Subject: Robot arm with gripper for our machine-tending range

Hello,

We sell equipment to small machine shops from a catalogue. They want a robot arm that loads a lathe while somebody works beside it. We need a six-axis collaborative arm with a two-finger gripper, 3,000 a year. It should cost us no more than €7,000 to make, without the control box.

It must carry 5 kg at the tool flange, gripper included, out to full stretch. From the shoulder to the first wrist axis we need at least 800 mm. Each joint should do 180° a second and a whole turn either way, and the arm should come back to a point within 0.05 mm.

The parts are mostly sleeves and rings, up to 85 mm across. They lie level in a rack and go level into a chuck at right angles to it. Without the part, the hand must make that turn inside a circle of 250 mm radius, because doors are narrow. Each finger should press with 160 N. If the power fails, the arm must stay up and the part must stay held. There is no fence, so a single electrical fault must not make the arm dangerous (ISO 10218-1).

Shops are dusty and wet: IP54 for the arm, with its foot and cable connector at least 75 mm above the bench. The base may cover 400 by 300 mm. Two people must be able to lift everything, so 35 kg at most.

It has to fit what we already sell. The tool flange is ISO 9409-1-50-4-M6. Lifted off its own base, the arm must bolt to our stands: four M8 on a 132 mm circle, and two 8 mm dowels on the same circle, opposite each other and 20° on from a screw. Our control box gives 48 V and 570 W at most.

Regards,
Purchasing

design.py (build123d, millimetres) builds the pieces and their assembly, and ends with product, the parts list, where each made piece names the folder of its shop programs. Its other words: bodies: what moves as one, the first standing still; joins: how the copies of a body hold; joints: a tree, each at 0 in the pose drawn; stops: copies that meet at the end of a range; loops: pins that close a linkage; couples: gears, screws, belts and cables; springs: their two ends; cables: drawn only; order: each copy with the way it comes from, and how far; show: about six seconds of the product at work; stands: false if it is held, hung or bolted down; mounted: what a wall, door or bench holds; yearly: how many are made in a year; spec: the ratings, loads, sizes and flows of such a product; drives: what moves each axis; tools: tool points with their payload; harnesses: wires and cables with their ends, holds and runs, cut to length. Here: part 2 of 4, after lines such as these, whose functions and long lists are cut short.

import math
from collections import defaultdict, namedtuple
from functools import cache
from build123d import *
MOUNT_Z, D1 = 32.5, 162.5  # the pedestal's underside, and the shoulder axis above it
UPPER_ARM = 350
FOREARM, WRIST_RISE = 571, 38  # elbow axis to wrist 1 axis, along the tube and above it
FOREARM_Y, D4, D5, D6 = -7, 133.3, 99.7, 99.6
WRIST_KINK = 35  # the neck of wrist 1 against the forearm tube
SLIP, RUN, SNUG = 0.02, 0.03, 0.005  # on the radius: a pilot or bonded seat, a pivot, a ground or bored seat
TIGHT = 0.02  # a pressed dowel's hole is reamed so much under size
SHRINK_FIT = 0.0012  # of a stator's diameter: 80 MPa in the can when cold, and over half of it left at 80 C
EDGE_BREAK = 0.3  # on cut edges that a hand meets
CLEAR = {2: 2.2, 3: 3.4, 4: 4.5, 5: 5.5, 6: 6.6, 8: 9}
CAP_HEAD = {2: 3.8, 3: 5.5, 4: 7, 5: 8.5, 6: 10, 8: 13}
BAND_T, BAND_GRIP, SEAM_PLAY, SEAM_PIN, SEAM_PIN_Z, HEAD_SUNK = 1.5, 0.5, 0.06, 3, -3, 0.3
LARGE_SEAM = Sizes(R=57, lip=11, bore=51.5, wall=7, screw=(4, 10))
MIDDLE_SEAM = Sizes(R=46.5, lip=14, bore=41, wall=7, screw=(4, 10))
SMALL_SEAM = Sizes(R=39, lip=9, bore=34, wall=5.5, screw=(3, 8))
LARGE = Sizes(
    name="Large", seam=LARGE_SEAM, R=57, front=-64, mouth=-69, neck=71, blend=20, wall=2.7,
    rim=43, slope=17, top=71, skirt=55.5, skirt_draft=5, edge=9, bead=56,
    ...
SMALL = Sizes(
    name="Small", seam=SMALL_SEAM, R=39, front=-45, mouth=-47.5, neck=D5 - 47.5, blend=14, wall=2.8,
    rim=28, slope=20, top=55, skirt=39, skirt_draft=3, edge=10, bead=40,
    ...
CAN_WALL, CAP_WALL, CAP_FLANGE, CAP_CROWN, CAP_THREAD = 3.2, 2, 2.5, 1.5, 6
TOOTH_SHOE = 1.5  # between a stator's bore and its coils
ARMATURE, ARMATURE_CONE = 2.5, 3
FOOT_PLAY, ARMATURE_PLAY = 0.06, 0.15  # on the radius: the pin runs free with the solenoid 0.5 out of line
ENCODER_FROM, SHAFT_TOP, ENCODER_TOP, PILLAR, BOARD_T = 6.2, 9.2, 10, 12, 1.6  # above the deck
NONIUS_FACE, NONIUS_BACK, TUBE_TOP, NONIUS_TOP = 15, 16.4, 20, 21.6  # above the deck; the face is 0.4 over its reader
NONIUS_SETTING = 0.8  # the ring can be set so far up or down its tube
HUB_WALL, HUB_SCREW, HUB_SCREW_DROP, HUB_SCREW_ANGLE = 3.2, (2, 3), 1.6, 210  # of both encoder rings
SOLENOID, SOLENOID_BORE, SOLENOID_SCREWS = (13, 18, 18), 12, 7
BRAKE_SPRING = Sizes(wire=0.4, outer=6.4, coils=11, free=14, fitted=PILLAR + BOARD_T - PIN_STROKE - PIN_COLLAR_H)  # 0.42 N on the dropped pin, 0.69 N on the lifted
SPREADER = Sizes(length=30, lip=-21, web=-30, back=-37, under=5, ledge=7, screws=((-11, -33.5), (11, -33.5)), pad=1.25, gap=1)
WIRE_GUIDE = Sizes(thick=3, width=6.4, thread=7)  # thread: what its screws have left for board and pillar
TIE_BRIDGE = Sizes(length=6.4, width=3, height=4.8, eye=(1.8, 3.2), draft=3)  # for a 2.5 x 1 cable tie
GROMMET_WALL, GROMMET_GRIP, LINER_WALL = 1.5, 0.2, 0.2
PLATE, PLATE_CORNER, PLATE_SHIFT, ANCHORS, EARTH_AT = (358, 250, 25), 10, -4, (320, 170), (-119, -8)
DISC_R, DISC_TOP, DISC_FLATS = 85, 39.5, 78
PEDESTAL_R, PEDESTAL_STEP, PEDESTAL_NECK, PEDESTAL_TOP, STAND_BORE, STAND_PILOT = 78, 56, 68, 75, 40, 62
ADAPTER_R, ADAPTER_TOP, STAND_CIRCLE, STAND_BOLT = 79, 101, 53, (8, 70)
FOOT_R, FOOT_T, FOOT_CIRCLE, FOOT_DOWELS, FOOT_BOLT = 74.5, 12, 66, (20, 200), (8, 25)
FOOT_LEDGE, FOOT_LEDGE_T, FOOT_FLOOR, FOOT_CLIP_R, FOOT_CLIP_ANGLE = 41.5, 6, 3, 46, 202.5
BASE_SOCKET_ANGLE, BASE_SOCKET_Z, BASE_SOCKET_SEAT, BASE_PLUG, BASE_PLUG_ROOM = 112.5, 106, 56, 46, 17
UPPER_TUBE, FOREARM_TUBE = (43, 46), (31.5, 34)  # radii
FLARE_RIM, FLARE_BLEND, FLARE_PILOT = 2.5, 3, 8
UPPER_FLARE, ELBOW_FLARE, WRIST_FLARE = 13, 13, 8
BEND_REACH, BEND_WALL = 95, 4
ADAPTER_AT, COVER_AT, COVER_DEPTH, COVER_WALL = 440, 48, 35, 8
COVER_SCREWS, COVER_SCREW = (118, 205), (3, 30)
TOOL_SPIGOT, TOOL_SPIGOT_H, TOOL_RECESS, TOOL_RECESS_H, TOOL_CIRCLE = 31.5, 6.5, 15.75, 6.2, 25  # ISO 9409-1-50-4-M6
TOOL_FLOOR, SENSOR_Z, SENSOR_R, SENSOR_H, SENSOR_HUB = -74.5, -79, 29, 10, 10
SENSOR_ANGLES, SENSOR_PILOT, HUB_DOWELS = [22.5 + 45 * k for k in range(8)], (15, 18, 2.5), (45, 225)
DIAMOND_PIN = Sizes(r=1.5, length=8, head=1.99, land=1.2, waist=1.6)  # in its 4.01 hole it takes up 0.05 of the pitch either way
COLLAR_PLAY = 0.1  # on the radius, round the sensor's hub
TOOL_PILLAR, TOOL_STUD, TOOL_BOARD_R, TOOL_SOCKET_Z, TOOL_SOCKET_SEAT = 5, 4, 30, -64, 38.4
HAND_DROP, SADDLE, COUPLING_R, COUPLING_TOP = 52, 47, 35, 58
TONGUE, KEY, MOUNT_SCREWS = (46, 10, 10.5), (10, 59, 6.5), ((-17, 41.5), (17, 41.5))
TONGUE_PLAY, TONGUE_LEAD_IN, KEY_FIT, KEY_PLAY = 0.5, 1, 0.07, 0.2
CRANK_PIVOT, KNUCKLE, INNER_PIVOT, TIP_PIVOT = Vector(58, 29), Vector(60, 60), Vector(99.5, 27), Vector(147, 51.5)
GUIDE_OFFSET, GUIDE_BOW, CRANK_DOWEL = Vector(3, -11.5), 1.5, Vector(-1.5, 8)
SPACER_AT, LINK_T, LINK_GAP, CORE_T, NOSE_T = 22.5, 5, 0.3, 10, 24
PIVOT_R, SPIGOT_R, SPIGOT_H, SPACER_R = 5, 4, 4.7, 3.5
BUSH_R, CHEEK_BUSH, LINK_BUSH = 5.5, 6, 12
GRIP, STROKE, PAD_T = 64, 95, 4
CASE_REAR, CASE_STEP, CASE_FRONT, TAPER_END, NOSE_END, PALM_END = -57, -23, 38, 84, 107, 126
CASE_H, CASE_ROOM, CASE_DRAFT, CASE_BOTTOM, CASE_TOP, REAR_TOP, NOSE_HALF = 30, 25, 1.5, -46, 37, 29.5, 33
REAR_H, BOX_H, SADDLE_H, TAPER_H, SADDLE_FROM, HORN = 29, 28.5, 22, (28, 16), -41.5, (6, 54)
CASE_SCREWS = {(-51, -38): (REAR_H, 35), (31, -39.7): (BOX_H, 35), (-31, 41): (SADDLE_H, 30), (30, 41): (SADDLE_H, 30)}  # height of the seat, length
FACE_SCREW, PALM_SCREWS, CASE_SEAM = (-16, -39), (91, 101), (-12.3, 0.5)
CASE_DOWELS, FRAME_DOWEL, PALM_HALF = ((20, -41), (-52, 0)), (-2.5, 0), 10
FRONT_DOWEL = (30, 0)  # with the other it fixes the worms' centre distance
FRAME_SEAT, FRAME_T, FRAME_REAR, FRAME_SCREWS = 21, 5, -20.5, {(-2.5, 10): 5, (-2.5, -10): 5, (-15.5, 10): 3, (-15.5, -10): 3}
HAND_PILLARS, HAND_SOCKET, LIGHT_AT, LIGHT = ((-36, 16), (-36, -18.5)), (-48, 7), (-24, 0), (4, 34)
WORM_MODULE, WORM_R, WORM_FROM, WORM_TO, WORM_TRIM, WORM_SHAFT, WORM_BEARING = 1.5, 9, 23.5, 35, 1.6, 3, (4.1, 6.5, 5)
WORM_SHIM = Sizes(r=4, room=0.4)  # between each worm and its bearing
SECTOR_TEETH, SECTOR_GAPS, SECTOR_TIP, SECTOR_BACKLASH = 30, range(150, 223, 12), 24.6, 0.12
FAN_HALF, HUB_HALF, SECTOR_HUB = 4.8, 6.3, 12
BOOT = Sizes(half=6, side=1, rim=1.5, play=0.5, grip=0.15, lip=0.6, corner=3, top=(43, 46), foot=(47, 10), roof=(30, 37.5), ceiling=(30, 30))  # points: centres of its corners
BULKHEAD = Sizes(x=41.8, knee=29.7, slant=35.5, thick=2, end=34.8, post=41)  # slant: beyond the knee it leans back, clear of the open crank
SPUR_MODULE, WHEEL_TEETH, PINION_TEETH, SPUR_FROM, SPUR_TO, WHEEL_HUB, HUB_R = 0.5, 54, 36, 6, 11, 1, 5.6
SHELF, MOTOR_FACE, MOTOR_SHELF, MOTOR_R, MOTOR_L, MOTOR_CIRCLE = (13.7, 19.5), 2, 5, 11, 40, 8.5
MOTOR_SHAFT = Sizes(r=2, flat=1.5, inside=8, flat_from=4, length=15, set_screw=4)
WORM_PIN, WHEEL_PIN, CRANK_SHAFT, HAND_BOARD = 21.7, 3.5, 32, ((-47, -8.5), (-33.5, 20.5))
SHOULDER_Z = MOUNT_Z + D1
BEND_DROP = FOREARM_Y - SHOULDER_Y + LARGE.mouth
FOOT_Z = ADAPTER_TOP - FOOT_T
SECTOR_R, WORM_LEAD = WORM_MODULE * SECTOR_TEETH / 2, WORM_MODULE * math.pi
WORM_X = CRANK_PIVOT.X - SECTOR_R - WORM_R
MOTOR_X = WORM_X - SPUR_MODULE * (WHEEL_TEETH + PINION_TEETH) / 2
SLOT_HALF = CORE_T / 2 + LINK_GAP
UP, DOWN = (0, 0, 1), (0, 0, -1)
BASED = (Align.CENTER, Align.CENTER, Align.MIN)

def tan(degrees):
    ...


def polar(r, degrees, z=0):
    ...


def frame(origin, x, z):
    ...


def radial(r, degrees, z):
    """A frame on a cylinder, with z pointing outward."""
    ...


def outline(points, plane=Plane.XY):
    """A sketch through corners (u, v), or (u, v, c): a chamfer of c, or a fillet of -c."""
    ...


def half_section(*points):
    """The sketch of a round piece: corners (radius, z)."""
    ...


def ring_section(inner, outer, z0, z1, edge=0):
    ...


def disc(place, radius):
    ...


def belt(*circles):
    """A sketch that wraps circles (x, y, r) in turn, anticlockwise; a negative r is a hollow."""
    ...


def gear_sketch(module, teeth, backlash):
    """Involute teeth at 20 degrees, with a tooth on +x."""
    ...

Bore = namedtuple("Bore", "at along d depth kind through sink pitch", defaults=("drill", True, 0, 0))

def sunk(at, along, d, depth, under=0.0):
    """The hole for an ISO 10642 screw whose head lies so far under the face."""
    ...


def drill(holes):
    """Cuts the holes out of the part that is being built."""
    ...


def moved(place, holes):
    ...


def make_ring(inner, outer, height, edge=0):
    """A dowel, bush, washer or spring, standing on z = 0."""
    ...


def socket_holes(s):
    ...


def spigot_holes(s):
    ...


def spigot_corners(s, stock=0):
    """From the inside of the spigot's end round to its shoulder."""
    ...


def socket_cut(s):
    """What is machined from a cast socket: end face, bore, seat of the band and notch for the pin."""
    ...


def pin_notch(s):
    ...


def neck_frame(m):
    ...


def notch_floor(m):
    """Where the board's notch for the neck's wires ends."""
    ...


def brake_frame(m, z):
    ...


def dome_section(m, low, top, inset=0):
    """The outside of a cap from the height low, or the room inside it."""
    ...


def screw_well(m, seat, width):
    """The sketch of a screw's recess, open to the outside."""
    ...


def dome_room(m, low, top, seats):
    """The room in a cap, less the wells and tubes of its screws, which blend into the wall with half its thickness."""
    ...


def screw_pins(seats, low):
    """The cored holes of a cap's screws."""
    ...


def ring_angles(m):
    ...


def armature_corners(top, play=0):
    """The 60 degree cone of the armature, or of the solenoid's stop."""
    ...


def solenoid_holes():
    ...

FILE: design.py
@cache
def make_solenoid():
    across, long, high = SOLENOID
    with BuildPart() as solenoid:
        Box(across, long, high, align=BASED)
        with Locations((0, 0, 4.5)):
            Box(across, long - 3, high - 6, align=BASED, mode=Mode.SUBTRACT)
            Cylinder(across / 2 - 0.3, high - 6, align=BASED)
        revolve(half_section((0, 0), (ARMATURE + ARMATURE_PLAY, 0), *armature_corners(SOLENOID_BORE, ARMATURE_PLAY)), Axis.Z, mode=Mode.SUBTRACT)
        drill(solenoid_holes())
    return solenoid.part


def spreader_corners():
    """(y, z) above the deck."""
    s, top = SPREADER, PILLAR - SPREADER.gap
    return [(s.back, 0), (s.web, 0), (s.web, s.under), (s.lip, s.under), (s.lip, top), (s.web - 0.5, top), (s.web - 0.5, s.ledge), (s.back, s.ledge)]


def spreader_holes():
    return [Bore((*p, SPREADER.ledge), DOWN, CLEAR[3], SPREADER.ledge) for p in SPREADER.screws]


@cache
def make_heat_spreader():
    """It reaches over the star wheel, and leads the heat of a large joint's bridge into the rear plate"""
    with BuildPart() as spreader:
        extrude(outline(spreader_corners(), Plane.YZ), amount=SPREADER.length / 2, both=True)
        drill(spreader_holes())
    return spreader.part


@cache
def make_gap_pad():
    s = SPREADER
    with BuildPart() as pad:
        with Locations((0, (s.lip + s.web) / 2)):
            Box(s.length, s.lip - s.web, s.pad, align=BASED)
    return pad.part


@cache
def make_stator(m):
    (inner, outer), (low, high) = m.stator, m.stack
    shoe, yoke = inner + TOOTH_SHOE, outer - m.yoke
    with BuildPart() as stator:
        revolve(ring_section(inner, outer * (1 + SHRINK_FIT), low, high, 0.2), Axis.Z)
        with Locations((0, 0, (low + high) / 2)):
            with PolarLocations((shoe + yoke) / 2, m.slots, -m.brake_angle):
                Box(yoke - shoe, 2 * shoe * tan(180 / m.slots) - 1.2, high - low + 2 * m.winding)
    return stator.part


@cache
def make_rotor(m):
    (inner, outer), (low, high) = m.rotor, m.stack
    with BuildPart() as rotor:
        with BuildSketch(Plane.XY.offset(low)):
            Circle(outer)
            Circle(inner, mode=Mode.SUBTRACT)
            with PolarLocations(outer, m.poles):
                Rectangle(4, 1, mode=Mode.SUBTRACT)
        extrude(amount=high - low + 0.5)
    return rotor.part


@cache
def make_flexspline(m):
    cup, brim = m.cup_r, m.gear_back - m.brim
    with BuildPart() as flexspline:
        revolve(half_section((cup - 0.5, m.gear_face + 1), (cup, m.gear_face + 1), (cup, m.gear_back - 1.2, -1), (m.ring_r + 2, m.gear_back - 1.2), (m.ring_r + 2, brim),
                             (m.gear_r - SLIP, brim), (m.gear_r - SLIP, m.gear_back, 0.4), (m.ring_r + 2, m.gear_back), (m.ring_r + 2, m.gear_back - 0.7),
                             (cup - 0.5, m.gear_back - 0.7, -1.5)), Axis.Z)
        drill([Bore(polar(m.gear_circle, a, brim), UP, CLEAR[m.gear_screw[0]], m.brim) for a in m.gear_angles])
    return flexspline.part


def roller_track(m, gap):
    """The line between the rings of the crossed roller bearing, upward; the rollers go with the inner ring."""
    middle, size = (m.race_front + m.gear_back - m.brim) / 2, 0.1 * m.ring_r
    return [(m.ring_r + gap, middle - size), (m.ring_r + gap + size, middle), (m.ring_r + gap, middle + size)]


@cache
def make_outer_race(m):
    brim = m.gear_back - m.brim
    with BuildPart() as race:
        revolve(half_section((m.gear_r - SLIP, m.race_front, 0.3), (m.ring_r + 0.08, m.race_front), *roller_track(m, 0.08), (m.ring_r + 0.08, brim),
                             (m.gear_r - SLIP, brim)), Axis.Z)
        drill([Bore(polar(m.gear_circle, a, m.race_front), UP, CLEAR[m.gear_screw[0]], brim - m.race_front) for a in m.gear_angles])
    return race.part


@cache
def make_inner_race(m):
    low, high = m.race_front - 1, m.gear_back - m.brim - 0.5
    with BuildPart() as race:
        revolve(half_section((m.cup_r + 1, low), (m.ring_r, low), *roller_track(m, 0), (m.ring_r, high), (m.cup_r + 1, high)), Axis.Z)
    return race.part


def circular_spline_holes(m):
    return [Bore(polar(m.ring_circle, a, m.gear_face), UP, m.ring_screw[0], 2 * m.ring_screw[0], "tap") for a in ring_angles(m)]


@cache
def make_circular_spline(m):
    with BuildPart() as spline:
        revolve(ring_section(m.cup_r + 0.1, m.ring_r, m.gear_face, m.race_front - 1, 0.4), Axis.Z)
        drill(circular_spline_holes(m))
    return spline.part


@cache
def make_wave_generator(m):
    """Hub, cam and thin ball bearing as one."""
    outer, low, high = m.cup_r - 0.6, m.gear_face + 1.5, m.race_front - 1.5
    balls = [(0.82 * outer, 0), (0.82 * outer, 1), (0.94 * outer, 1), (0.94 * outer, 0)]
    with BuildPart() as generator:
        revolve(half_section((m.shaft_end, low), *[(r, low + dip) for r, dip in balls], (outer, low), (outer, high), *[(r, high - dip) for r, dip in balls[::-1]],
                             (m.shaft_end + 3, high), (m.shaft_end + 3, m.race_front), (m.shaft_end, m.race_front, 0.4)), Axis.Z)
    return generator.part


def hub_holes(bore, end):
    """For the set screw of an encoder ring, whose shaft ends at this height."""
    return [Bore(polar(bore + HUB_WALL, HUB_SCREW_ANGLE, end - HUB_SCREW_DROP), polar(-1, HUB_SCREW_ANGLE), HUB_SCREW[0], HUB_WALL + 0.3, "tap")]


@cache
def make_motor_encoder(m):
    """An optical code wheel under the board. It stops on the shaft's end, where it also retains the cable tube's bearing."""
    hub = m.shaft_end + HUB_WALL
    with BuildPart() as ring:
        revolve(half_section((m.shaft_end, ENCODER_FROM, 0.2), (hub, ENCODER_FROM), (hub, SHAFT_TOP), (m.encoder, SHAFT_TOP), (m.encoder, ENCODER_TOP),
                             (m.shaft_bore, ENCODER_TOP), (m.shaft_bore, SHAFT_TOP), (m.shaft_end, SHAFT_TOP)), Axis.Z)
        drill(hub_holes(m.shaft_end, SHAFT_TOP))
    return ring.part


@cache
def make_output_encoder(m):
    """A two-track magnet ring that faces the board from above. It slides down the cable tube on to a 0.4 plastic feeler that lies on its reader,
    and is locked there by its set screw and retaining compound. Its round mouth covers the tube's edge."""
    bore, hub, mouth, lip = m.tube_bearing[0], m.tube_bearing[0] + HUB_WALL, m.tube[0] - LINER_WALL, TUBE_TOP + NONIUS_SETTING
    with BuildPart() as ring:
        revolve(half_section((bore, NONIUS_FACE, 0.3), (m.nonius, NONIUS_FACE), (m.nonius, NONIUS_BACK), (hub, NONIUS_BACK), (hub, NONIUS_TOP, 0.3),
                             (mouth, NONIUS_TOP, -0.7), (mouth, lip), (bore, lip)), Axis.Z)
        drill(hub_holes(bore, TUBE_TOP - NONIUS_SETTING))
    return ring.part


def guide_legs(m):
    return [polar(m.post_circle, a) for a in (m.posts[0], m.posts[-1])]


def tie_bridges(m):
    """x of the wire guide's two bridges: beside the axis, and at the board's notch."""
    return m.bundle + 0.3 + TIE_BRIDGE.length / 2, notch_floor(m) + 1 - TIE_BRIDGE.length / 2


def bridge_block(m, x, length, low, high):
    """A tie bridge, or the core pin that rises through the guide to form its eye; heights from the guide's top."""
    grown = -2 * low * tan(TIE_BRIDGE.draft)
    with BuildPart() as block:
        with BuildSketch(Plane((x, 0, m.guide + low))):
            Rectangle(length + grown, TIE_BRIDGE.width + grown)
        extrude(amount=high - low, taper=TIE_BRIDGE.draft)
    return block.part


def bridge_eyes(m):
    return [bridge_block(m, x, TIE_BRIDGE.eye[0], -WIRE_GUIDE.thick, TIE_BRIDGE.eye[1]) for x in tie_bridges(m)]


@cache
def make_wire_guide(m):
    """It stands on two of the board's screws. Each bus harness is tied through the eye of a bridge, so that no twist or pull reaches its plug"""
    g, b, (inner, outer) = WIRE_GUIDE, TIE_BRIDGE, tie_bridges(m)
    fork, under = Vector(outer - b.length / 4, 0), m.guide - g.thick
    bridges, eyes = [bridge_block(m, x, b.length, 0, b.height) for x in (inner, outer)], bridge_eyes(m)
    with BuildPart() as guide:
        with BuildSketch(Plane.XY.offset(under)):
            for end in guide_legs(m):
                SlotCenterPoint((fork + end) / 2, end, g.width)
            with Locations(((inner + outer) / 2, 0)):
                RectangleRounded(outer - inner + b.length + 0.4, g.width + 1, 2)
        extrude(amount=g.thick)
        add(bridges)
        add(eyes, mode=Mode.SUBTRACT)
        with Locations(*guide_legs(m)):
            Cone(g.width / 2 - 0.3, g.width / 2 - 0.1, under, align=BASED)
            Cone(1.8, 1.6, m.guide, align=BASED, mode=Mode.SUBTRACT)
    return guide.part


@cache
def make_drive_board(m):
    with BuildPart() as board:
        with BuildSketch():
            Circle(m.board_r)
            Circle(m.tube[1], mode=Mode.SUBTRACT)
            notches = {a: (m.cap_circle, 12) for a in m.cap_screws}
            notches |= {0: (notch_floor(m) + m.notch / 2, m.notch), -m.brake_angle: (m.stator[1] + 2, 8)}  # harness, motor leads
            for angle, (start, width) in notches.items():
                SlotCenterPoint(polar(m.R, angle), polar(start, angle), width, mode=Mode.SUBTRACT)
            with Locations(*[polar(m.post_circle, a) for a in m.posts]):
                Circle(1.6, mode=Mode.SUBTRACT)
            with Locations(brake_frame(m, 0)):
                Circle(BRAKE_SPRING.outer / 2 + 0.65, mode=Mode.SUBTRACT)
                with Locations((0, SOLENOID_SCREWS), (0, -SOLENOID_SCREWS)):
                    Circle(1.1, mode=Mode.SUBTRACT)
        extrude(amount=BOARD_T)
    return board.part


# ================================================================ stand and foot
STAND_ANGLES, FOOT_ANGLES = (45, 135, 225, 315), (0, 90, 180, 270)
STAND_BOLT_Z = FOOT_Z - 8.5


def floor_plate_holes():
    top = PLATE[2]
    holes = [Bore((PLATE_SHIFT + i * ANCHORS[0] / 2, j * ANCHORS[1] / 2, top), DOWN, 9, top) for i in (-1, 1) for j in (-1, 1)]
    holes += [Bore(polar(STAND_CIRCLE, a, top), DOWN, 8, 17, "tap", False) for a in STAND_ANGLES]
    return holes + [Bore((*EARTH_AT, top), DOWN, 4, 9, "tap", False)]


@cache
def make_floor_plate():
    with BuildPart() as plate:
        with BuildSketch(), Locations((PLATE_SHIFT, 0)):
            RectangleRounded(*PLATE[:2], PLATE_CORNER)
        extrude(amount=PLATE[2])
        chamfer(plate.edges().group_by(Axis.Z)[-1], 1)
        drill(floor_plate_holes())
    return plate.part


def stand_holes(top, bottom):
    return [Bore(polar(STAND_CIRCLE, a, top), DOWN, CLEAR[8], top - bottom) for a in STAND_ANGLES]


@cache
def make_bottom_disc():
    with BuildPart() as bottom:
        revolve(half_section((STAND_BORE, PLATE[2], 0.5), (DISC_R, PLATE[2], 0.5), (DISC_R, DISC_TOP, 1.5), (STAND_PILOT, DISC_TOP, 0.7), (STAND_PILOT, MOUNT_Z),
                             (STAND_BORE, MOUNT_Z, 0.5)), Axis.Z)
        Box(3 * DISC_R, 2 * DISC_FLATS, 3 * DISC_TOP, mode=Mode.INTERSECT)
        drill(stand_holes(MOUNT_Z, PLATE[2]))
    return bottom.part


def pedestal_holes():
    return stand_holes(PEDESTAL_TOP, MOUNT_Z)


@cache
def make_pedestal():
    lower = DISC_TOP + 0.2
    with BuildPart() as pedestal:
        revolve(half_section((STAND_BORE, MOUNT_Z, 0.5), (STAND_PILOT - 0.05, MOUNT_Z, 0.7), (STAND_PILOT - 0.05, lower), (PEDESTAL_R, lower, 0.7), (PEDESTAL_R, PEDESTAL_STEP, 1),
                             (PEDESTAL_NECK, PEDESTAL_STEP), (PEDESTAL_NECK, PEDESTAL_TOP, 0.4), (STAND_BORE + 2.95, PEDESTAL_TOP), (STAND_BORE + 2.95, PEDESTAL_TOP + 3, 0.5),
                             (STAND_BORE, PEDESTAL_TOP + 3, 0.5)), Axis.Z)
        drill(pedestal_holes())
    return pedestal.part


def base_adapter_holes():
    holes = [Bore(polar(STAND_CIRCLE, a, FOOT_Z), DOWN, 14, FOOT_Z - STAND_BOLT_Z, "flat", False) for a in STAND_ANGLES] + stand_holes(STAND_BOLT_Z, PEDESTAL_TOP)
    holes += [Bore(polar(FOOT_CIRCLE, a, FOOT_Z), DOWN, 8, FOOT_Z - PEDESTAL_TOP, "tap") for a in FOOT_ANGLES]
    holes += [Bore(polar(FOOT_CIRCLE, a, FOOT_Z), DOWN, 8 - TIGHT, 8, "ream", False) for a in FOOT_DOWELS]
    return holes + [Bore(polar(ADAPTER_R, a, FOOT_Z - 4), polar(-1, a), 6, 5, through=False) for a in (-4, 176)]  # for a hook spanner


def plug_notch():
    """The gap in the adapter's rim in which the robot cable's plug lies"""
    with BuildSketch(Plane.XY.offset(BASE_SOCKET_Z - BASE_PLUG_ROOM / 2)) as notch:
        with PolarLocations((FOOT_R + ADAPTER_R) / 2, 1, BASE_SOCKET_ANGLE):
            RectangleRounded(20, BASE_PLUG_ROOM, 5.5)
    return notch.sketch


@cache
def make_base_adapter():
    with BuildPart() as adapter:
        revolve(half_section((STAND_BORE + 3, PEDESTAL_TOP, 0.5), (ADAPTER_R, PEDESTAL_TOP, 1), (ADAPTER_R, ADAPTER_TOP, 2), (FOOT_R + 0.2, ADAPTER_TOP, 0.5),
                             (FOOT_R + 0.2, FOOT_Z), (STAND_BORE + 3, FOOT_Z, 0.5)), Axis.Z)
        extrude(plug_notch(), amount=BASE_PLUG_ROOM, mode=Mode.SUBTRACT)
        drill(base_adapter_holes())
    return adapter.part


FOOT_SEAM = Pos(0, 0, SHOULDER_Z + LARGE.mouth)
FOOT_PORT = radial(BASE_SOCKET_SEAT, BASE_SOCKET_ANGLE, BASE_SOCKET_Z)
FOOT_CLIP = Rot(0, 0, FOOT_CLIP_ANGLE) * Pos(FOOT_CLIP_R, 0, FOOT_Z + FOOT_LEDGE_T)


def foot_holes():
    holes = [Bore(polar(FOOT_CIRCLE, a, FOOT_Z), UP, 8.5, FOOT_T) for a in FOOT_ANGLES]
    holes += [Bore(polar(FOOT_CIRCLE, a, FOOT_Z), UP, 8.05, 6.5, "ream", False) for a in FOOT_DOWELS]
    holes += [Bore(polar(FOOT_CLIP_R, FOOT_CLIP_ANGLE, FOOT_Z), UP, 3, FOOT_LEDGE_T, "tap")]
    holes += moved(FOOT_PORT, [Bore((0, 0, 0), DOWN, 12, BASE_SOCKET_SEAT - LARGE_SEAM.bore + 0.5, "tap", pitch=1)])
    return holes + moved(FOOT_SEAM, socket_holes(LARGE_SEAM))


@cache
def make_foot():
    """Its floor is closed, as a stand may be open below. The ledge in its bore carries the clip of the base's bus, whose screw fills its through hole in thread locker."""
    s, mouth, ledge, notch = LARGE_SEAM, FOOT_SEAM.position.Z, FOOT_CLIP.position.Z, pin_notch(LARGE_SEAM)
    with BuildPart() as foot:
        revolve(half_section((0, FOOT_Z), (FOOT_R, FOOT_Z, 0.7), (FOOT_R, ADAPTER_TOP, 0.3), (s.R, ADAPTER_TOP, 1), (s.R, mouth - s.lip, EDGE_BREAK),
                             (s.R - BAND_T, mouth - s.lip), (s.R - BAND_T, mouth, EDGE_BREAK), (s.bore, mouth, 0.4), (s.bore, ledge), (FOOT_LEDGE, ledge, 0.5),
                             (FOOT_LEDGE, FOOT_Z + FOOT_FLOOR), (0, FOOT_Z + FOOT_FLOOR)), Axis.Z)
        add(FOOT_SEAM * notch, mode=Mode.SUBTRACT)
        extrude(disc(FOOT_PORT, BASE_PLUG_ROOM / 2), amount=FOOT_R, mode=Mode.SUBTRACT)
        drill(foot_holes())
    return foot.part


# ================================================================ tubes, elbow bend and wrist adapter
@cache
def make_tube_flange(s, tube, flare, stock=0):
    """stock: what stays on spigot and shoulder until the link is welded."""
    inner, outer = tube
    bore = min(inner - 3, s.bore - s.wall)
    throat = [(bore, flare - 3), (s.bore - s.wall, 1)] if bore < s.bore - s.wall else []
    with BuildPart() as flange:
        revolve(half_section(*spigot_corners(s, stock), (s.R, -stock, 0.3 + stock), (s.R, FLARE_RIM, -FLARE_BLEND), (outer, flare), (inner - 0.05, flare), (inner - 0.05, flare + FLARE_PILOT, 0.7),
                             (bore, flare + FLARE_PILOT, 0.7), *throat), Axis.Z)
        drill(spigot_holes(s))
    return flange.part


def make_upper_tube():
    return make_ring(*UPPER_TUBE, UPPER_ARM - 2 * (LARGE.neck + UPPER_FLARE), 0.3)


def make_forearm_tube():
    return make_ring(*FOREARM_TUBE, ADAPTER_AT - WRIST_FLARE - BEND_REACH - ELBOW_FLARE, 0.3)


BEND_OUTLET = frame((BEND_REACH, 0, -BEND_DROP), DOWN, (1, 0, 0))


@cache
def bend_body(wall=0):
    """The elbow bend between its two sockets. With a wall: the room in it."""
    a, b, sections = LARGE_SEAM, MIDDLE_SEAM, []
    for step in range(0, 91, 18):
        cos, sin, _ = polar(1, step)
        across = Vector(a.R * cos, 0, b.R * sin)
        centre = ((BEND_REACH - b.lip) * (1 - cos), 0, -a.lip - (BEND_DROP - a.lip) * sin)
        inset = wall and wall + 2.5 * (step / 45 - 1) ** 4  # thicker toward the sockets
        sections.append(disc(frame(centre, across, (across.Z, 0, -across.X)), across.length - inset))
    with BuildPart() as body:
        loft(sections)
    return body.part


def elbow_bend_holes():
    return socket_holes(LARGE_SEAM) + moved(BEND_OUTLET, socket_holes(MIDDLE_SEAM))


@cache
def elbow_bend_skin():
    body = bend_body()
    with BuildPart() as skin:
        add(body)
        for place, s in ((Location(), LARGE_SEAM), (BEND_OUTLET, MIDDLE_SEAM)):
            extrude(disc(place * Pos(0, 0, -s.lip), s.R - 0.5), amount=s.lip + 1)
    return skin.part


@cache
def make_elbow_bend():
    skin, cuts = elbow_bend_skin(), [socket_cut(LARGE_SEAM), BEND_OUTLET * socket_cut(MIDDLE_SEAM), bend_body(BEND_WALL)]
    with BuildPart() as bend:
        add(skin)
        for cut in cuts:
            add(cut, mode=Mode.SUBTRACT)
        drill(elbow_bend_holes())
    return bend.part


WRIST_1 = Pos(FOREARM - ADAPTER_AT, D5 - D4 - FOREARM_Y, WRIST_RISE) * Rot(0, -WRIST_KINK, 0) * frame((0, 0, 0), (-1, 0, 0), (0, 1, 0))  # in the adapter's frame
ADAPTER_INLET = frame((0, 0, 0), DOWN, (-1, 0, 0))
ADAPTER_OUTLET = WRIST_1 * neck_frame(SMALL)
COVER_FRAME = frame((COVER_AT, ADAPTER_OUTLET.position.Y, ADAPTER_OUTLET.position.Z), (0, 1, 0), (-1, 0, 0))
COVER_SEATS = [polar(SMALL.cap_circle, a, COVER_SCREW[1] - 4.5) for a in COVER_SCREWS]


@cache
def adapter_body(wall=0):
    """Two barrels that run together: one from the forearm, one from the cover. With a wall: the room in them."""
    s = SMALL_SEAM
    across = lambda x, y=0, z=0: frame((x, y, z), (0, -1, 0), (-1, 0, 0))
    _, y, z = COVER_FRAME.position
    with BuildPart() as body:
        if wall:
            loft([disc(across(s.lip), s.R - wall - 2), disc(across(s.lip + 8), s.R - wall), disc(across(COVER_AT - 1), s.R - wall),
                  disc(ADAPTER_OUTLET * Pos(0, 0, 5), s.bore - s.wall - 2)], ruled=True)
            loft([disc(across(COVER_AT + COVER_WALL, y, z), s.R - wall - 2), disc(ADAPTER_OUTLET * Pos(0, 0, 2), s.bore - s.wall + 1)])
            extrude(disc(ADAPTER_OUTLET * Pos(0, 0, 2), s.bore - s.wall), amount=-s.lip - 3)
        else:
            extrude(disc(across(s.lip), s.R - 0.5), amount=s.lip + 1)
            extrude(disc(across(COVER_AT), s.R), amount=COVER_AT - s.lip)
            loft([disc(across(COVER_AT), s.R), disc(ADAPTER_OUTLET * Pos(0, 0, 1), s.R - 3)])
            loft([disc(across(COVER_AT, y, z), s.R), disc(ADAPTER_OUTLET, s.R)])
    return body.part


def wrist_adapter_holes():
    cover = [Bore((seat.X, seat.Y, 0), DOWN, 3, 5, "tap", False) for seat in COVER_SEATS]  # blind: the wall behind the cover keeps the arm shut
    return moved(ADAPTER_INLET, socket_holes(SMALL_SEAM)) + moved(ADAPTER_OUTLET, spigot_holes(SMALL_SEAM)) + moved(COVER_FRAME, cover)


@cache
def make_wrist_adapter():
    s = SMALL_SEAM
    body, room, socket = adapter_body(), adapter_body(BEND_WALL), socket_cut(s)
    with BuildPart() as adapter:
        add(body)
        revolve(ADAPTER_OUTLET * half_section((0, 0), (0, 0.5 - s.lip), *spigot_corners(s)[1:]), Axis(ADAPTER_OUTLET))
        add(room, mode=Mode.SUBTRACT)
        add(ADAPTER_INLET * socket, mode=Mode.SUBTRACT)
        drill(wrist_adapter_holes())
    return adapter.part


@cache
def adapter_cover_skin():
    barrel = (COVER_FRAME.inverse() * Pos(COVER_AT, 0, 0)).position
    with BuildPart() as skin:
        revolve(dome_section(SMALL, 0, COVER_DEPTH), Axis.Z)
        split(bisect_by=Plane.XY, keep=Keep.TOP)
        revolve(half_section((0, 0), (SMALL.bead, 0), (SMALL.bead - 0.1, CAP_FLANGE, -0.6), (0, CAP_FLANGE)), Axis.Z)
        with Locations(barrel):
            Cone(SMALL.R + 0.4, SMALL.R + 1, COVER_DEPTH, align=BASED, mode=Mode.SUBTRACT)
        for seat in COVER_SEATS:
            extrude(screw_well(SMALL, Vector(seat.X, seat.Y, COVER_DEPTH), 6.8), amount=seat.Z - COVER_DEPTH, taper=1.5, mode=Mode.SUBTRACT)
    return skin.part


@cache
def make_adapter_cover():
    skin, room = adapter_cover_skin(), dome_room(SMALL, 0, COVER_DEPTH, COVER_SEATS)
    with BuildPart() as cover:
        add(skin)
        add(room, mode=Mode.SUBTRACT)
        add(screw_pins(COVER_SEATS, 0), mode=Mode.SUBTRACT)
    return cover.part


# ================================================================ tool flange
TOOL_SEAM = Pos(0, 0, SMALL.mouth)
SENSOR_LEAD, SENSOR_DOWEL = Vector(TOOL_CIRCLE, 0, SENSOR_Z), Vector(-TOOL_CIRCLE, 0, SENSOR_Z)


def tool_housing_holes():
    floor = TOOL_FLOOR - SENSOR_Z
    holes = [Bore(polar(TOOL_CIRCLE, a, SENSOR_Z), UP, CLEAR[3], floor) for a in SENSOR_ANGLES] + [Bore(SENSOR_DOWEL, UP, 3 - TIGHT, floor, "ream")]
    holes += [Bore(polar(TOOL_CIRCLE, a, SENSOR_Z), UP, 3, floor, "tap") for a in STAND_ANGLES] + [Bore(SENSOR_LEAD - (0, 0, 2), UP, 11, floor + 2)]
    holes += [Bore((-SMALL.R, 0, TOOL_SOCKET_Z), (1, 0, 0), 12, SMALL.R - TOOL_SOCKET_SEAT, "flat", False),
              Bore((-TOOL_SOCKET_SEAT, 0, TOOL_SOCKET_Z), (1, 0, 0), 8, 5, "tap", pitch=0.75)]
    return holes + moved(TOOL_SEAM, socket_holes(SMALL_SEAM))


@cache
def make_tool_housing():
    s, mouth, end, notch = SMALL_SEAM, SMALL.mouth, TOOL_SPIGOT_H - D6, pin_notch(SMALL_SEAM)
    with BuildPart() as housing:
        revolve(half_section((0, SENSOR_Z), (SENSOR_R + SLIP, SENSOR_Z), (SENSOR_R + SLIP, SENSOR_Z - 2, 0.4), (TOOL_SPIGOT + 0.4, SENSOR_Z - 2), (TOOL_SPIGOT + 0.4, end, 0.4),
                             (s.R, end, -2.5), (s.R, mouth - s.lip, EDGE_BREAK), (s.R - BAND_T, mouth - s.lip), (s.R - BAND_T, mouth, EDGE_BREAK), (s.bore, mouth, 0.4),
                             (s.bore, TOOL_FLOOR), (0, TOOL_FLOOR)), Axis.Z)
        add(TOOL_SEAM * notch, mode=Mode.SUBTRACT)
        drill(tool_housing_holes())
    return housing.part


def force_sensor_holes():
    low = SENSOR_Z - SENSOR_H
    holes = [Bore(polar(TOOL_CIRCLE, a, SENSOR_Z), DOWN, 3, 7, "tap") for a in SENSOR_ANGLES] + [Bore(SENSOR_DOWEL, DOWN, 3 + 2 * SNUG, 5)]
    return holes + [Bore(polar(SENSOR_HUB, a, low), UP, 4, 7, "tap") for a in FOOT_ANGLES] + [Bore(polar(SENSOR_HUB, a, low), UP, 4 + 2 * SNUG, 5) for a in HUB_DOWELS]


@cache
def make_force_sensor():
    low, hub = SENSOR_Z - SENSOR_H, SENSOR_PILOT[0]
    with BuildPart() as sensor:
        revolve(half_section((0, low), (hub, low, 0.4), (hub, low + 5), (hub + 5, low + 5), (hub + 5, low + 1), (SENSOR_R, low + 1),
                             (SENSOR_R, SENSOR_Z, 0.5), (0, SENSOR_Z)), Axis.Z)
        drill(force_sensor_holes())
    return sensor.part


def tool_plate_holes():
    thickness = SENSOR_Z - SENSOR_H + D6
    holes = [Bore(polar(TOOL_CIRCLE, a, -D6), UP, 6, thickness, "tap") for a in STAND_ANGLES] + [Bore((0, TOOL_CIRCLE, -D6), UP, 6, 6.2, "ream", False)]
    holes += [Bore(polar(SENSOR_HUB, a, TOOL_RECESS_H - D6), UP, d - TIGHT, thickness - TOOL_RECESS_H, "ream") for a, d in zip(HUB_DOWELS, (4, 2 * DIAMOND_PIN.r))]
    return holes + [sunk(polar(SENSOR_HUB, a, TOOL_RECESS_H - D6), UP, 4, thickness - TOOL_RECESS_H) for a in FOOT_ANGLES]

@cache
def make_tool_plate():
    """ISO 9409-1-50-4-M6. A collar leads it on to the sensor's hub, where a dowel and a diamond pin locate it and carry the torque."""
    back, (bore, collar, high) = SENSOR_Z - SENSOR_H, SENSOR_PILOT
    with BuildPart() as plate:
        revolve(half_section((0, TOOL_RECESS_H - D6), (TOOL_RECESS, TOOL_RECESS_H - D6), (TOOL_RECESS, -D6, 0.5), (TOOL_SPIGOT - SLIP, -D6, 0.5),
                             (TOOL_SPIGOT - SLIP, back, 0.5), (collar, back), (collar, back + high, 0.3), (bore + COLLAR_PLAY, back + high, 0.4), (bore + COLLAR_PLAY, back), (0, back)), Axis.Z)
        drill(tool_plate_holes())
    return plate.part


@cache
def make_diamond_pin():
    """Its shank is pressed in up to the shoulder, with x toward the round dowel. Its head bears only on the two lands across that line."""
    p = DIAMOND_PIN
    half, crest = p.length / 2, math.sqrt(p.head ** 2 - (p.land / 2) ** 2)
    corner = crest * p.waist / (p.waist - p.land / 2)
    with BuildPart() as pin:
        revolve(half_section((0, half), (p.head, half), (p.head, p.length, 0.4), (0, p.length)), Axis.Z)
        extrude(outline([(p.waist, 0), (0, corner), (-p.waist, 0), (0, -corner)]), amount=p.length, mode=Mode.INTERSECT)
        revolve(half_section((0, 0), (p.r, 0, EDGE_BREAK), (p.r, half), (0, half)), Axis.Z)
    return pin.part


# ================================================================ gripper
GUIDE_ROOT, GUIDE_TIP = INNER_PIVOT + GUIDE_OFFSET, TIP_PIVOT + GUIDE_OFFSET
SPACER = INNER_PIVOT + (TIP_PIVOT - INNER_PIVOT).normalized() * SPACER_AT
CRANK_FACE, LINK_FACE = HUB_HALF + LINK_T + LINK_GAP, NOSE_T / 2 + LINK_GAP
SIDES = (Location(), Rot(180, 0, 0))  # the upper finger and the lower
HAND_SOCKET_SEAT = REAR_TOP - 0.5


def at_z(point, z):
    return Vector(*tuple(point)[:2], z)


def both_sides(point):
    return [(point.X, point.Y), (point.X, -point.Y)]


def round_at(point, radius):
    return (point.X, point.Y, radius)


def crank_angle(opening):
    """How far the cranks turn from the pose for this gap between the pads."""
    reach = TIP_PIVOT - INNER_PIVOT
    rise = reach.Y + (opening - GRIP) / 2
    span = INNER_PIVOT + Vector(math.sqrt(reach.length ** 2 - rise ** 2), rise) - CRANK_PIVOT
    crank, link = KNUCKLE - CRANK_PIVOT, (TIP_PIVOT - KNUCKLE).length
    corner = math.acos((crank.length ** 2 + span.length ** 2 - link ** 2) / (2 * crank.length * span.length))
    return math.degrees(math.atan2(span.Y, span.X) + corner - math.atan2(crank.Y, crank.X))


def coupling_holes():
    holes = [sunk(polar(TOOL_CIRCLE, a, SADDLE), UP, 6, HAND_DROP - SADDLE, 0.1) for a in STAND_ANGLES]
    holes += [Bore((0, TOOL_CIRCLE, HAND_DROP), DOWN, 6 - TIGHT, 6, "ream", False)]
    return holes + [Bore((x, -TONGUE[1] / 2, z), (0, 1, 0), 4.2, TONGUE[1]) for x, z in MOUNT_SCREWS]


@cache
def coupling_blank():
    with BuildPart() as blank:  # the recess takes the 63 spigot of ISO 9409-1-50-4-M6
        revolve(half_section((0, SADDLE - TONGUE[2]), (COUPLING_R, SADDLE - TONGUE[2]), (COUPLING_R, COUPLING_TOP, 0.5),
                             (TOOL_SPIGOT + 0.01, COUPLING_TOP, 0.5), (TOOL_SPIGOT + 0.01, HAND_DROP), (0, HAND_DROP)), Axis.Z)
    return blank.part


def coupling_tongue():
    with BuildSketch(Plane.XY.offset(SADDLE)) as tongue:
        RectangleRounded(*TONGUE[:2], 2)
    return tongue.sketch


def coupling_cross():
    with BuildSketch(Plane.XY.offset(SADDLE)) as cross:
        RectangleRounded(*TONGUE[:2], 2)
        RectangleRounded(*KEY[:2], 2)
        fillet(cross.vertices().sort_by_distance((0, 0, 0))[:4], 3.5)
    return cross.sketch


@cache
def make_coupling():
    blank = coupling_blank()
    with BuildPart() as coupling:
        add(blank)
        split(bisect_by=Plane.XY.offset(SADDLE), keep=Keep.TOP)
        chamfer(coupling.edges().group_by(Axis.Z)[0], EDGE_BREAK)
        extrude(coupling_tongue(), amount=-TONGUE[2])
        chamfer(coupling.edges().group_by(Axis.Z)[0], TONGUE_LEAD_IN)
        extrude(coupling_cross(), amount=-KEY[2])
        drill(coupling_holes())
    return coupling.part


def taper_plane(under=0):
    rise = (TAPER_H[0] - TAPER_H[1], 0, TAPER_END - CASE_FRONT)
    return Plane((CASE_FRONT, 0, TAPER_H[0] - under), z_dir=rise)


def drafted(corners, height, draft, edge=0, top=None, base=0):
    """A drafted block on the parting, cut by the plane top, with its upper edges rounded."""
    with BuildPart() as block:
        extrude(outline(corners, Plane.XY.offset(base)), amount=height - base, taper=draft)
        if top:
            split(bisect_by=top, keep=Keep.BOTTOM)
        if edge:
            fillet(max(block.faces(), key=lambda f: f.normal_at().Z).edges(), edge)
    return block.part


def oblong(x0, x1, y0, y1, radius):
    return [(x0, y0, -radius), (x1, y0, -radius), (x1, y1, -radius), (x0, y1, -radius)]


@cache
def case_skin():
    """The outside of one half of the gripper's case."""
    wide, (horn, horn_top) = 0.3 - CASE_BOTTOM, HORN
    blocks = [
        drafted(oblong(CASE_REAR, CASE_STEP + 3, CASE_BOTTOM + 2, REAR_TOP, 5), REAR_H, CASE_DRAFT, 3.5),
        drafted(oblong(CASE_STEP, CASE_FRONT, CASE_BOTTOM, CASE_TOP, 3.5), BOX_H, CASE_DRAFT, 2),
        drafted(oblong(CASE_STEP + 2, CASE_FRONT - 1.5, -22, 22, 3), CASE_H, 30, base=CASE_H - 3),
        drafted([(SADDLE_FROM, 25), (CASE_FRONT + 1, 25), (CASE_FRONT + 1, SADDLE + 0.8, -1.5), (SADDLE_FROM + horn, SADDLE + 0.8, -1),
                 (SADDLE_FROM + horn, horn_top, -2), (SADDLE_FROM, horn_top, -2)], SADDLE_H, CASE_DRAFT, 0.6),
        drafted([(CASE_FRONT - 4, -wide, -3), (TAPER_END, -NOSE_HALF, -3), (TAPER_END, NOSE_HALF, -3), (CASE_FRONT - 4, wide, -3)], CASE_H + 2, CASE_DRAFT, 1.8, taper_plane()),
        drafted([(TAPER_END - 6, 0.5 - NOSE_HALF), (NOSE_END + 0.3, -NOSE_HALF - 2, -7), (NOSE_END + 0.3, NOSE_HALF + 2, -7), (TAPER_END - 6, NOSE_HALF - 0.5)], NOSE_T / 2, CASE_DRAFT)]
    with BuildPart() as skin:
        for block in blocks:
            add(block)
        seam, deep = CASE_SEAM
        for start, reach in ((23, 20), (-23, -30)):
            extrude(outline([(seam, BOX_H - deep), (seam + 2 * deep, BOX_H + deep), (seam - 2 * deep, BOX_H + deep)], Plane.XZ.offset(-start)), amount=reach, dir=(0, 1, 0), mode=Mode.SUBTRACT)
    return skin.part


def bulkhead(y, ahead=0, radius=2):
    """A corner of a room on the bulkhead's back, or so far ahead of it."""
    b = BULKHEAD
    return (b.x + ahead - max(abs(y) - b.knee - ahead * tan(b.slant / 2), 0) * tan(b.slant), y, -radius)


@cache
def case_room(cover):
    """Its inside, less the bosses. Behind the bulkhead board and gears lie in a shut room, whose two windows the sectors' boots fill;
    ahead of it chips fall through the slots of the cranks and links."""
    b, sill, slot, slot_end = BULKHEAD, BOOT.foot[1] - BOOT.corner - BOOT.rim, BULKHEAD.thick + 0.2, TAPER_END - 7
    slot_side = [bulkhead(b.knee + 0.7, slot), (b.end, b.post + 2.5, -2), (b.end, 55, -2), (slot_end, 55, -2)]
    window = [(b.end - 2, sill), (CRANK_PIVOT.X, sill), (CRANK_PIVOT.X, 54), (b.end + 0.1, 54), (b.end + 0.1, b.post), (b.end - 2, b.post)]
    rooms = [
        drafted([(CASE_REAR + 3.5, CASE_BOTTOM + 5, -2), bulkhead(CASE_BOTTOM + 4), bulkhead(-b.knee), bulkhead(b.knee), bulkhead(CASE_TOP - 3.5), (CASE_STEP + 3.5, CASE_TOP - 3.5, -2),
                 (CASE_STEP + 3.5, REAR_TOP - 4.5, -2), (CASE_REAR + 3.5, REAR_TOP - 4.5, -1.2)], CASE_ROOM, 2, base=-1),
        drafted([(SADDLE_FROM + 3.5, 20, -2), (WORM_X, 20, -2), bulkhead(b.knee, -0.1), bulkhead(SADDLE - 3, -0.1), (SADDLE_FROM + 3.5, SADDLE - 3, -2)], SADDLE_H - 3.5, 2.3, base=-1),
        drafted([bulkhead(-b.post, b.thick), (TAPER_END - 4, 3 - NOSE_HALF, -2), (TAPER_END - 4, NOSE_HALF - 3, -2), bulkhead(b.post, b.thick),
                 bulkhead(b.knee + 0.6, b.thick), bulkhead(-b.knee - 0.6, b.thick)], CASE_ROOM - 0.5, 2, top=taper_plane(3.3), base=-1),
        drafted(slot_side + [(x, -y, r) for x, y, r in slot_side[::-1]], CRANK_FACE, 3, base=-1),
        *[drafted([(x, side * y) for x, y in window], BOOT.half - BOOT.grip, 4.2, base=-1) for side in (1, -1)],
        drafted(oblong(-KEY[0], KEY[0], 38, 55, 2), KEY[0] - 1, 3.2, base=-1),
        drafted(oblong(TAPER_END - 10, NOSE_END + 5, -50, 50, 2), SLOT_HALF, 4.2, base=-1),
        drafted(oblong(-TONGUE[0] / 2 - 1, TONGUE[0] / 2 + 1, 38, 55, 2), TONGUE[1] / 2 + TONGUE_PLAY + 0.3, 4.2, base=-1)]
    bosses = [(p, 3.5, -1) for p in (*CASE_SCREWS, FACE_SCREW, *CASE_DOWELS)] + [(p, 5 if cover else 4.5, TONGUE[1] / 2 + TONGUE_PLAY * cover) for p in MOUNT_SCREWS]
    bosses += [(p, 8, CRANK_FACE) for p in both_sides(CRANK_PIVOT)] + [(p, d / 2 + 2.5, FRAME_SEAT) for p, d in (*FRAME_SCREWS.items(), (FRONT_DOWEL, 3))]
    with BuildPart() as room:
        for block in rooms:
            add(block)
        for point, radius, foot in bosses:
            extrude(disc(Pos(*point, CASE_H), radius + (CASE_H - foot) * tan(2)), amount=foot - CASE_H, taper=2, mode=Mode.SUBTRACT)
        for point in both_sides(CRANK_PIVOT):
            extrude(disc(Pos(*point, CRANK_FACE), 3.4), amount=5, taper=5)
        for point in MOUNT_SCREWS * cover:
            extrude(disc(Pos(*point, TONGUE[1] / 2), CAP_HEAD[4] / 2), amount=SADDLE_H - TONGUE[1], taper=3)
    return room.part


def case_holes(cover):
    """The holes of the body, or of the cover before it is mirrored."""
    cheek, dowel = NOSE_T / 2 - SLOT_HALF, 3.03 if cover else 3 - TIGHT
    holes = [Bore(at_z(p, CRANK_FACE), UP, 8, 5, "ream", False) for p in both_sides(CRANK_PIVOT)]
    holes += [Bore(at_z(p, SLOT_HALF), UP, 2 * BUSH_R, cheek, "ream") for p in both_sides(INNER_PIVOT)]
    holes += [Bore(at_z(p, SLOT_HALF), UP, dowel, 4.2, "ream", False) for p in both_sides(GUIDE_ROOT)]
    holes += [Bore(at_z(p, 0), UP, dowel, 5 + cover, "ream", False) for p in CASE_DOWELS]
    if cover:
        holes += [Bore(at_z(p, 0), UP, CLEAR[3], height) for p, (height, _) in CASE_SCREWS.items()] + [Bore(at_z(FACE_SCREW, 0), UP, 3, 8, "tap", False)]
        # The mount screws' heads pass the cover, and clamp the tongue to the body alone.
        holes += [Bore(at_z(p, SADDLE_H), DOWN, CAP_HEAD[4] + 0.5, SADDLE_H - TONGUE[1] / 2 - TONGUE_PLAY, "flat") for p in MOUNT_SCREWS]
        return holes + [sunk((x, 0, NOSE_T / 2), DOWN, 3, cheek) for x in PALM_SCREWS]
    holes += [Bore(at_z(p, 0), UP, 3, 9, "tap", False) for p in CASE_SCREWS] + [Bore(at_z(FACE_SCREW, 0), UP, CLEAR[3], BOX_H)]
    holes += [Bore(at_z(p, TONGUE[1] / 2), UP, 4, 11.5, "tap", False) for p in MOUNT_SCREWS]
    holes += [Bore(at_z(p, FRAME_SEAT), UP, CLEAR[d], CASE_H - FRAME_SEAT) for p, d in FRAME_SCREWS.items()]
    holes += [Bore(at_z(FRAME_DOWEL, CASE_ROOM), UP, dowel, CASE_H - CASE_ROOM, "ream"), Bore(at_z(FRONT_DOWEL, FRAME_SEAT), UP, dowel, 5, "ream", False)]
    holes += [Bore(at_z(p, CASE_ROOM), UP, CLEAR[3], REAR_H - CASE_ROOM) for p in HAND_PILLARS]
    x, z = HAND_SOCKET
    return holes + [Bore((x, REAR_TOP, z), (0, -1, 0), 12, REAR_TOP - HAND_SOCKET_SEAT, "flat", False), Bore((x, HAND_SOCKET_SEAT, z), (0, -1, 0), 8, 5, "tap", pitch=0.75)]


def cover_holes():
    flip = lambda v: Vector(*tuple(v)[:2], -tuple(v)[2])
    return [h._replace(at=flip(h.at), along=flip(h.along)) for h in case_holes(True)]


def saddle_corners():
    """The milled face on which the coupling lies."""
    start = SADDLE_FROM + HORN[0] - 3
    return [(CASE_FRONT + 6, SADDLE), (start, SADDLE, -3.2), (start, HORN[1] + 6), (CASE_FRONT + 6, HORN[1] + 6)]


def key_slot(cover):
    """The floor of the slot across the saddle. The coupling's key fits the body's flanks alone, and passes the cover with play."""
    with BuildSketch(Plane((0, SADDLE - KEY[2] - KEY_PLAY, 0), (1, 0, 0), (0, 1, 0))) as slot:
        Rectangle(KEY[0] + 2 * (KEY_PLAY if cover else KEY_FIT), KEY[1])
    return slot.sketch


def light_sketch(play=0):
    with BuildSketch() as light:
        with Locations(LIGHT_AT):
            SlotOverall(LIGHT[1] - play, LIGHT[0] - play, rotation=90)
    return light.sketch


@cache
def make_case(cover):
    skin, room = case_skin(), case_room(cover)
    with BuildPart() as case:
        add(skin)
        add(room, mode=Mode.SUBTRACT)
        extrude(outline(saddle_corners()), amount=CASE_H, mode=Mode.SUBTRACT)
        extrude(key_slot(cover), amount=2 * KEY[2], mode=Mode.SUBTRACT)
        drill(case_holes(cover))
        if cover:
            mirror(about=Plane.XY, mode=Mode.REPLACE)
        else:
            extrude(light_sketch(), amount=CASE_H, mode=Mode.SUBTRACT)
    return case.part


def flat_piece(sketch, thickness, holes=()):
    with BuildPart() as piece:
        extrude(sketch, amount=thickness, dir=UP)
        if holes:
            drill(holes)
    return piece.part


@cache
def make_light_guide():
    return flat_piece(light_sketch(0.2), 4)


MOTOR_FRAME = frame((MOTOR_X, MOTOR_FACE, 0), (1, 0, 0), (0, 1, 0))
MOTOR_ANGLES = (90, 210, 330)


def drive_frame_holes():
    holes, (_, seat, width) = [Bore(at_z(p, FRAME_SEAT), DOWN, d, FRAME_T, "tap") for p, d in FRAME_SCREWS.items()], WORM_BEARING
    holes += [Bore(at_z(p, FRAME_SEAT), DOWN, 3.03, FRAME_T, "ream") for p in (FRAME_DOWEL, FRONT_DOWEL)]
    for side in (1, -1):
        mouth, inward = (WORM_X, side * SHELF[1], 0), (0, -side, 0)
        holes += [Bore(mouth, inward, 2 * seat - 1.5, SHELF[1] - SHELF[0]), Bore(mouth, inward, 2 * (seat - SNUG), width, "flat", False)]
    shelf = MOTOR_SHELF - MOTOR_FACE
    return holes + moved(MOTOR_FRAME, [Bore((0, 0, shelf), DOWN, 10, shelf, "ream"), *[sunk(polar(MOTOR_CIRCLE, a, shelf), DOWN, 2, shelf) for a in MOTOR_ANGLES]])


@cache
def drive_frame_blank():
    half = WORM_BEARING[1] + 2
    with BuildPart() as blank:
        extrude(outline(oblong(FRAME_REAR, WORM_X + half, -SHELF[1], SHELF[1], 1), Plane.XY.offset(FRAME_SEAT)), amount=-FRAME_T)
        for side in (1, -1):
            extrude(outline(oblong(WORM_X - half, WORM_X + half, *sorted(side * y for y in SHELF), 1), Plane.XY.offset(-half)), amount=FRAME_SEAT + half)
        reach = MOTOR_R + 0.7
        extrude(outline(oblong(MOTOR_X - reach, MOTOR_X + reach, MOTOR_FACE, MOTOR_SHELF, 1), Plane.XY.offset(-reach)), amount=FRAME_SEAT + reach)
    return blank.part


@cache
def make_drive_frame():
    blank = drive_frame_blank()
    with BuildPart() as drive_frame:
        add(blank)
        drill(drive_frame_holes())
    return drive_frame.part


def gearmotor_holes():
    return [Bore(polar(MOTOR_CIRCLE, a), DOWN, 2, 5, "tap") for a in MOTOR_ANGLES]


@cache
def make_gearmotor():
    with BuildPart() as motor:
        revolve(half_section((0, -MOTOR_L), (MOTOR_R, -MOTOR_L, 1), (MOTOR_R, 0, 0.3), (5 - RUN, 0), (5 - RUN, 2, 0.3), (MOTOR_SHAFT.r + RUN, 2),
                             (MOTOR_SHAFT.r + RUN, -MOTOR_SHAFT.inside), (0, -MOTOR_SHAFT.inside)), Axis.Z)
        drill(gearmotor_holes())
    return motor.part


@cache
def make_gearmotor_shaft():
    s = MOTOR_SHAFT
    with BuildPart() as shaft:
        revolve(ring_section(0, s.r - SNUG, 0.1 - s.inside, s.length, 0.3), Axis.Z)
        with Locations((0, s.flat, s.flat_from)):
            Box(2 * s.r, s.r, s.length, align=(Align.CENTER, Align.MIN, Align.MIN), mode=Mode.SUBTRACT)
    return shaft.part


def cross_hole(radius, z):
    return Bore((0, radius, z), (0, -1, 0), 1.5, 2 * radius)


def worm_shaft_holes():
    return [cross_hole(WORM_SHAFT, z) for z in (-WORM_PIN, WHEEL_PIN, WORM_PIN)]


@cache
def make_worm_shaft():
    with BuildPart() as shaft:
        revolve(ring_section(0, WORM_SHAFT - SNUG, -WORM_TO, WORM_TO, 0.4), Axis.Z)
        drill(worm_shaft_holes())
    return shaft.part


@cache
def worm_blank():
    """Its coned ends blunt the thread where it runs out."""
    face, core, tip = SHELF[1] + WORM_SHIM.room, WORM_R - 1.5 * WORM_MODULE, WORM_R + WORM_MODULE
    with BuildPart() as blank:
        revolve(half_section((WORM_SHAFT, face), (HUB_R, face), (HUB_R, WORM_FROM), (core, WORM_FROM),
                             (tip, WORM_FROM + WORM_TRIM), (tip, WORM_TO - WORM_TRIM), (core, WORM_TO), (WORM_SHAFT, WORM_TO)), Axis.Z)
    return blank.part


@cache
def make_worm(hand):
    """One start; hand is 1 for right and -1 for left."""
    blank, root, over = worm_blank(), WORM_R - 1.25 * WORM_MODULE, WORM_R + 1.3 * WORM_MODULE
    half = lambda r: WORM_LEAD / 4 + (r - WORM_R) * tan(20)
    with BuildPart() as groove:
        with BuildLine() as path:
            Helix(WORM_LEAD, WORM_LEAD, WORM_R, lefthand=hand < 0)
        sweep(half_section((root, -half(root)), (over, -half(over)), (over, half(over)), (root, half(root))), path.line, is_frenet=True)
    with BuildPart() as worm:
        add(blank)
        for turn in range(-2, 2):
            add(Pos(0, 0, CRANK_PIVOT.Y + (turn + 0.125) * WORM_LEAD) * Rot(0, 0, 45 * hand) * groove.part, mode=Mode.SUBTRACT)
        drill([cross_hole(HUB_R, WORM_PIN)])
    return worm.part


def make_worm_shim():
    """The two are chosen in steps of 0.05, so that the fingers meet in the middle and the pinned shaft has 0.02 to 0.07 of end play."""
    return make_ring(WORM_SHAFT + RUN, WORM_SHIM.r, WORM_SHIM.room - SLIP)


def sector_holes():
    return [Bore(at_z(p, HUB_HALF), DOWN, d - TIGHT, 2 * HUB_HALF, "ream") for p, d in (((0, 0), 6), (CRANK_DOWEL, 3))]


def sector_plan():
    """A hub with a fan for the teeth that the stroke uses."""
    with BuildSketch() as plan:
        Circle(SECTOR_TIP)
        Polygon((0, 0), *[polar(2 * SECTOR_TIP, a) for a in (SECTOR_GAPS[0], 180, SECTOR_GAPS[-1])], align=None, mode=Mode.INTERSECT)
        Circle(SECTOR_HUB)
        fillet([v for v in plan.vertices() if v.X < 0 and Vector(v).length < SECTOR_HUB + 1], 5.5)
    return plan.sketch


def gap_section(hand, z):
    """A tooth gap on +x at the height z: what the worm's thread sweeps there as the two roll together."""
    centres, rise = SECTOR_R + WORM_R, hand * WORM_LEAD / (2 * math.pi)
    crest, foot, root = math.sqrt((WORM_R + WORM_MODULE) ** 2 - z ** 2), WORM_R - 1.3 * WORM_MODULE, centres - math.sqrt((WORM_R + 1.3 * WORM_MODULE) ** 2 - z ** 2)

    def touch(side, reach):
        """Where the point of the thread's flank that lies so far from the worm's axis meets the tooth."""
        r = math.hypot(reach, z)
        flank = side * (WORM_LEAD / 4 + SECTOR_BACKLASH / 2 - (r - WORM_R) * tan(20)) + rise * math.atan2(z, reach)
        contact = (reach - WORM_R) / (side * tan(20) * reach / r + rise * z / r ** 2)
        return Vector(centres - reach, contact).rotate(Axis.Z, math.degrees((flank - contact) / SECTOR_R))

    lower, upper = ([touch(side, crest + (foot - crest) * k / 5) for k in range(6)] for side in (-1, 1))
    with BuildSketch(Plane.XY.offset(z)) as gap:
        with BuildLine():
            Spline(*lower)
            Line(lower[-1], upper[-1])
            Spline(*upper[::-1])
            Polyline(upper[0], (root, upper[0].Y), (root, lower[0].Y), lower[0])
        make_face()
    return gap.sketch


@cache
def make_sector(hand):
    """A throated worm wheel, whose teeth wrap the worm and bear along lines across their whole face. It runs in moly grease,
    with 311 N on its teeth, about 270 MPa on their flanks (340 on one tooth alone) and 60 MPa at their roots at the hardest grip."""
    with BuildPart() as gap:
        loft([gap_section(hand, (FAN_HALF + 0.2) * k / 3) for k in range(-3, 4)])
    with BuildPart() as sector:
        extrude(sector_plan(), amount=FAN_HALF, both=True)
        Torus(SECTOR_R + WORM_R, WORM_R - WORM_MODULE, mode=Mode.SUBTRACT)
        add([Rot(0, 0, angle) * gap.part for angle in SECTOR_GAPS], mode=Mode.SUBTRACT)
        Cylinder(SECTOR_HUB, 2 * HUB_HALF)
        drill(sector_holes())
    return sector.part


def boot_plan(back, wall=0):
    """Round the sector's hub and all that its fan sweeps."""
    b = BOOT
    return belt(round_at(CRANK_PIVOT, SECTOR_HUB + b.play + wall), *[(*p, b.corner + wall) for p in (b.top, back, (back[0], b.foot[1]), b.foot)])


@cache
def boot_room():
    with BuildPart() as room:
        extrude(boot_plan(BOOT.ceiling), amount=BOOT.half - BOOT.side, both=True)
    return room.part


@cache
def make_sector_boot():
    """A pouch over a sector's teeth, between the two cranks. Its lips, stretched by 5%, run on the sector's hub, and the case squeezes its mouth in the bulkhead's window."""
    b, room, butt = BOOT, boot_room(), BULKHEAD.end - BOOT.grip
    with BuildPart() as boot:
        extrude(boot_plan(b.roof, b.rim), amount=b.half, both=True)
        extrude(outline([(0, 0), (BULKHEAD.x, 0), (BULKHEAD.x, BULKHEAD.knee), (butt, BULKHEAD.post - 1), (butt, 55), (0, 55)]), amount=b.half, both=True, mode=Mode.SUBTRACT)
        add(room, mode=Mode.SUBTRACT)
        with Locations(CRANK_PIVOT):
            Cylinder(SECTOR_HUB - b.lip, 2 * b.half, mode=Mode.SUBTRACT)
    return boot.part


SPUR_BORE = {WHEEL_TEETH: WORM_SHAFT, PINION_TEETH: MOTOR_SHAFT.r}
SPUR_HUB = {WHEEL_TEETH: HUB_R, PINION_TEETH: MOTOR_SHAFT.flat + MOTOR_SHAFT.set_screw}


def spur_holes(teeth):
    """The wheel has a cross pin, the pinion a set screw on the flat of the motor's shaft."""
    if teeth == WHEEL_TEETH:
        return [cross_hole(HUB_R, WHEEL_PIN)]
    return [Bore((0, -SPUR_HUB[teeth], WHEEL_PIN), (0, 1, 0), 3, SPUR_HUB[teeth] - 1, "tap")]


@cache
def spur_blank(teeth):
    tip, bore, hub = SPUR_MODULE * (teeth / 2 + 1), SPUR_BORE[teeth], SPUR_HUB[teeth]
    with BuildPart() as blank:
        revolve(half_section((bore, WHEEL_HUB), (hub, WHEEL_HUB, 0.3), (hub, SPUR_FROM), (tip, SPUR_FROM), (tip, SPUR_TO), (bore, SPUR_TO)), Axis.Z)
    return blank.part


@cache
def make_spur_gear(teeth):
    blank, plan = spur_blank(teeth), gear_sketch(SPUR_MODULE, teeth, 0.05)
    with BuildPart() as gear:
        extrude(plan, amount=SPUR_TO, dir=UP)
        add(blank, mode=Mode.INTERSECT)
        drill(spur_holes(teeth))
    return gear.part


def reamed(thickness, *holes):
    return [Bore(at_z(point, thickness), DOWN, d, thickness, "ream") for point, d in holes]


def crank():
    plan = belt(round_at(CRANK_PIVOT, 8.5), round_at(KNUCKLE, 8.5), round_at(KNUCKLE - Vector(7.3, 8), 8.5))
    return plan, LINK_T, reamed(LINK_T, (CRANK_PIVOT, 6 - TIGHT), (CRANK_PIVOT + CRANK_DOWEL, 3 - TIGHT), (KNUCKLE, 2 * SPIGOT_R))


def outer_link_plan():
    return belt(round_at(KNUCKLE, 8.5), (100, 57, 10), (124, 20, -30), round_at(TIP_PIVOT, 7), (73, 62.5, 10))
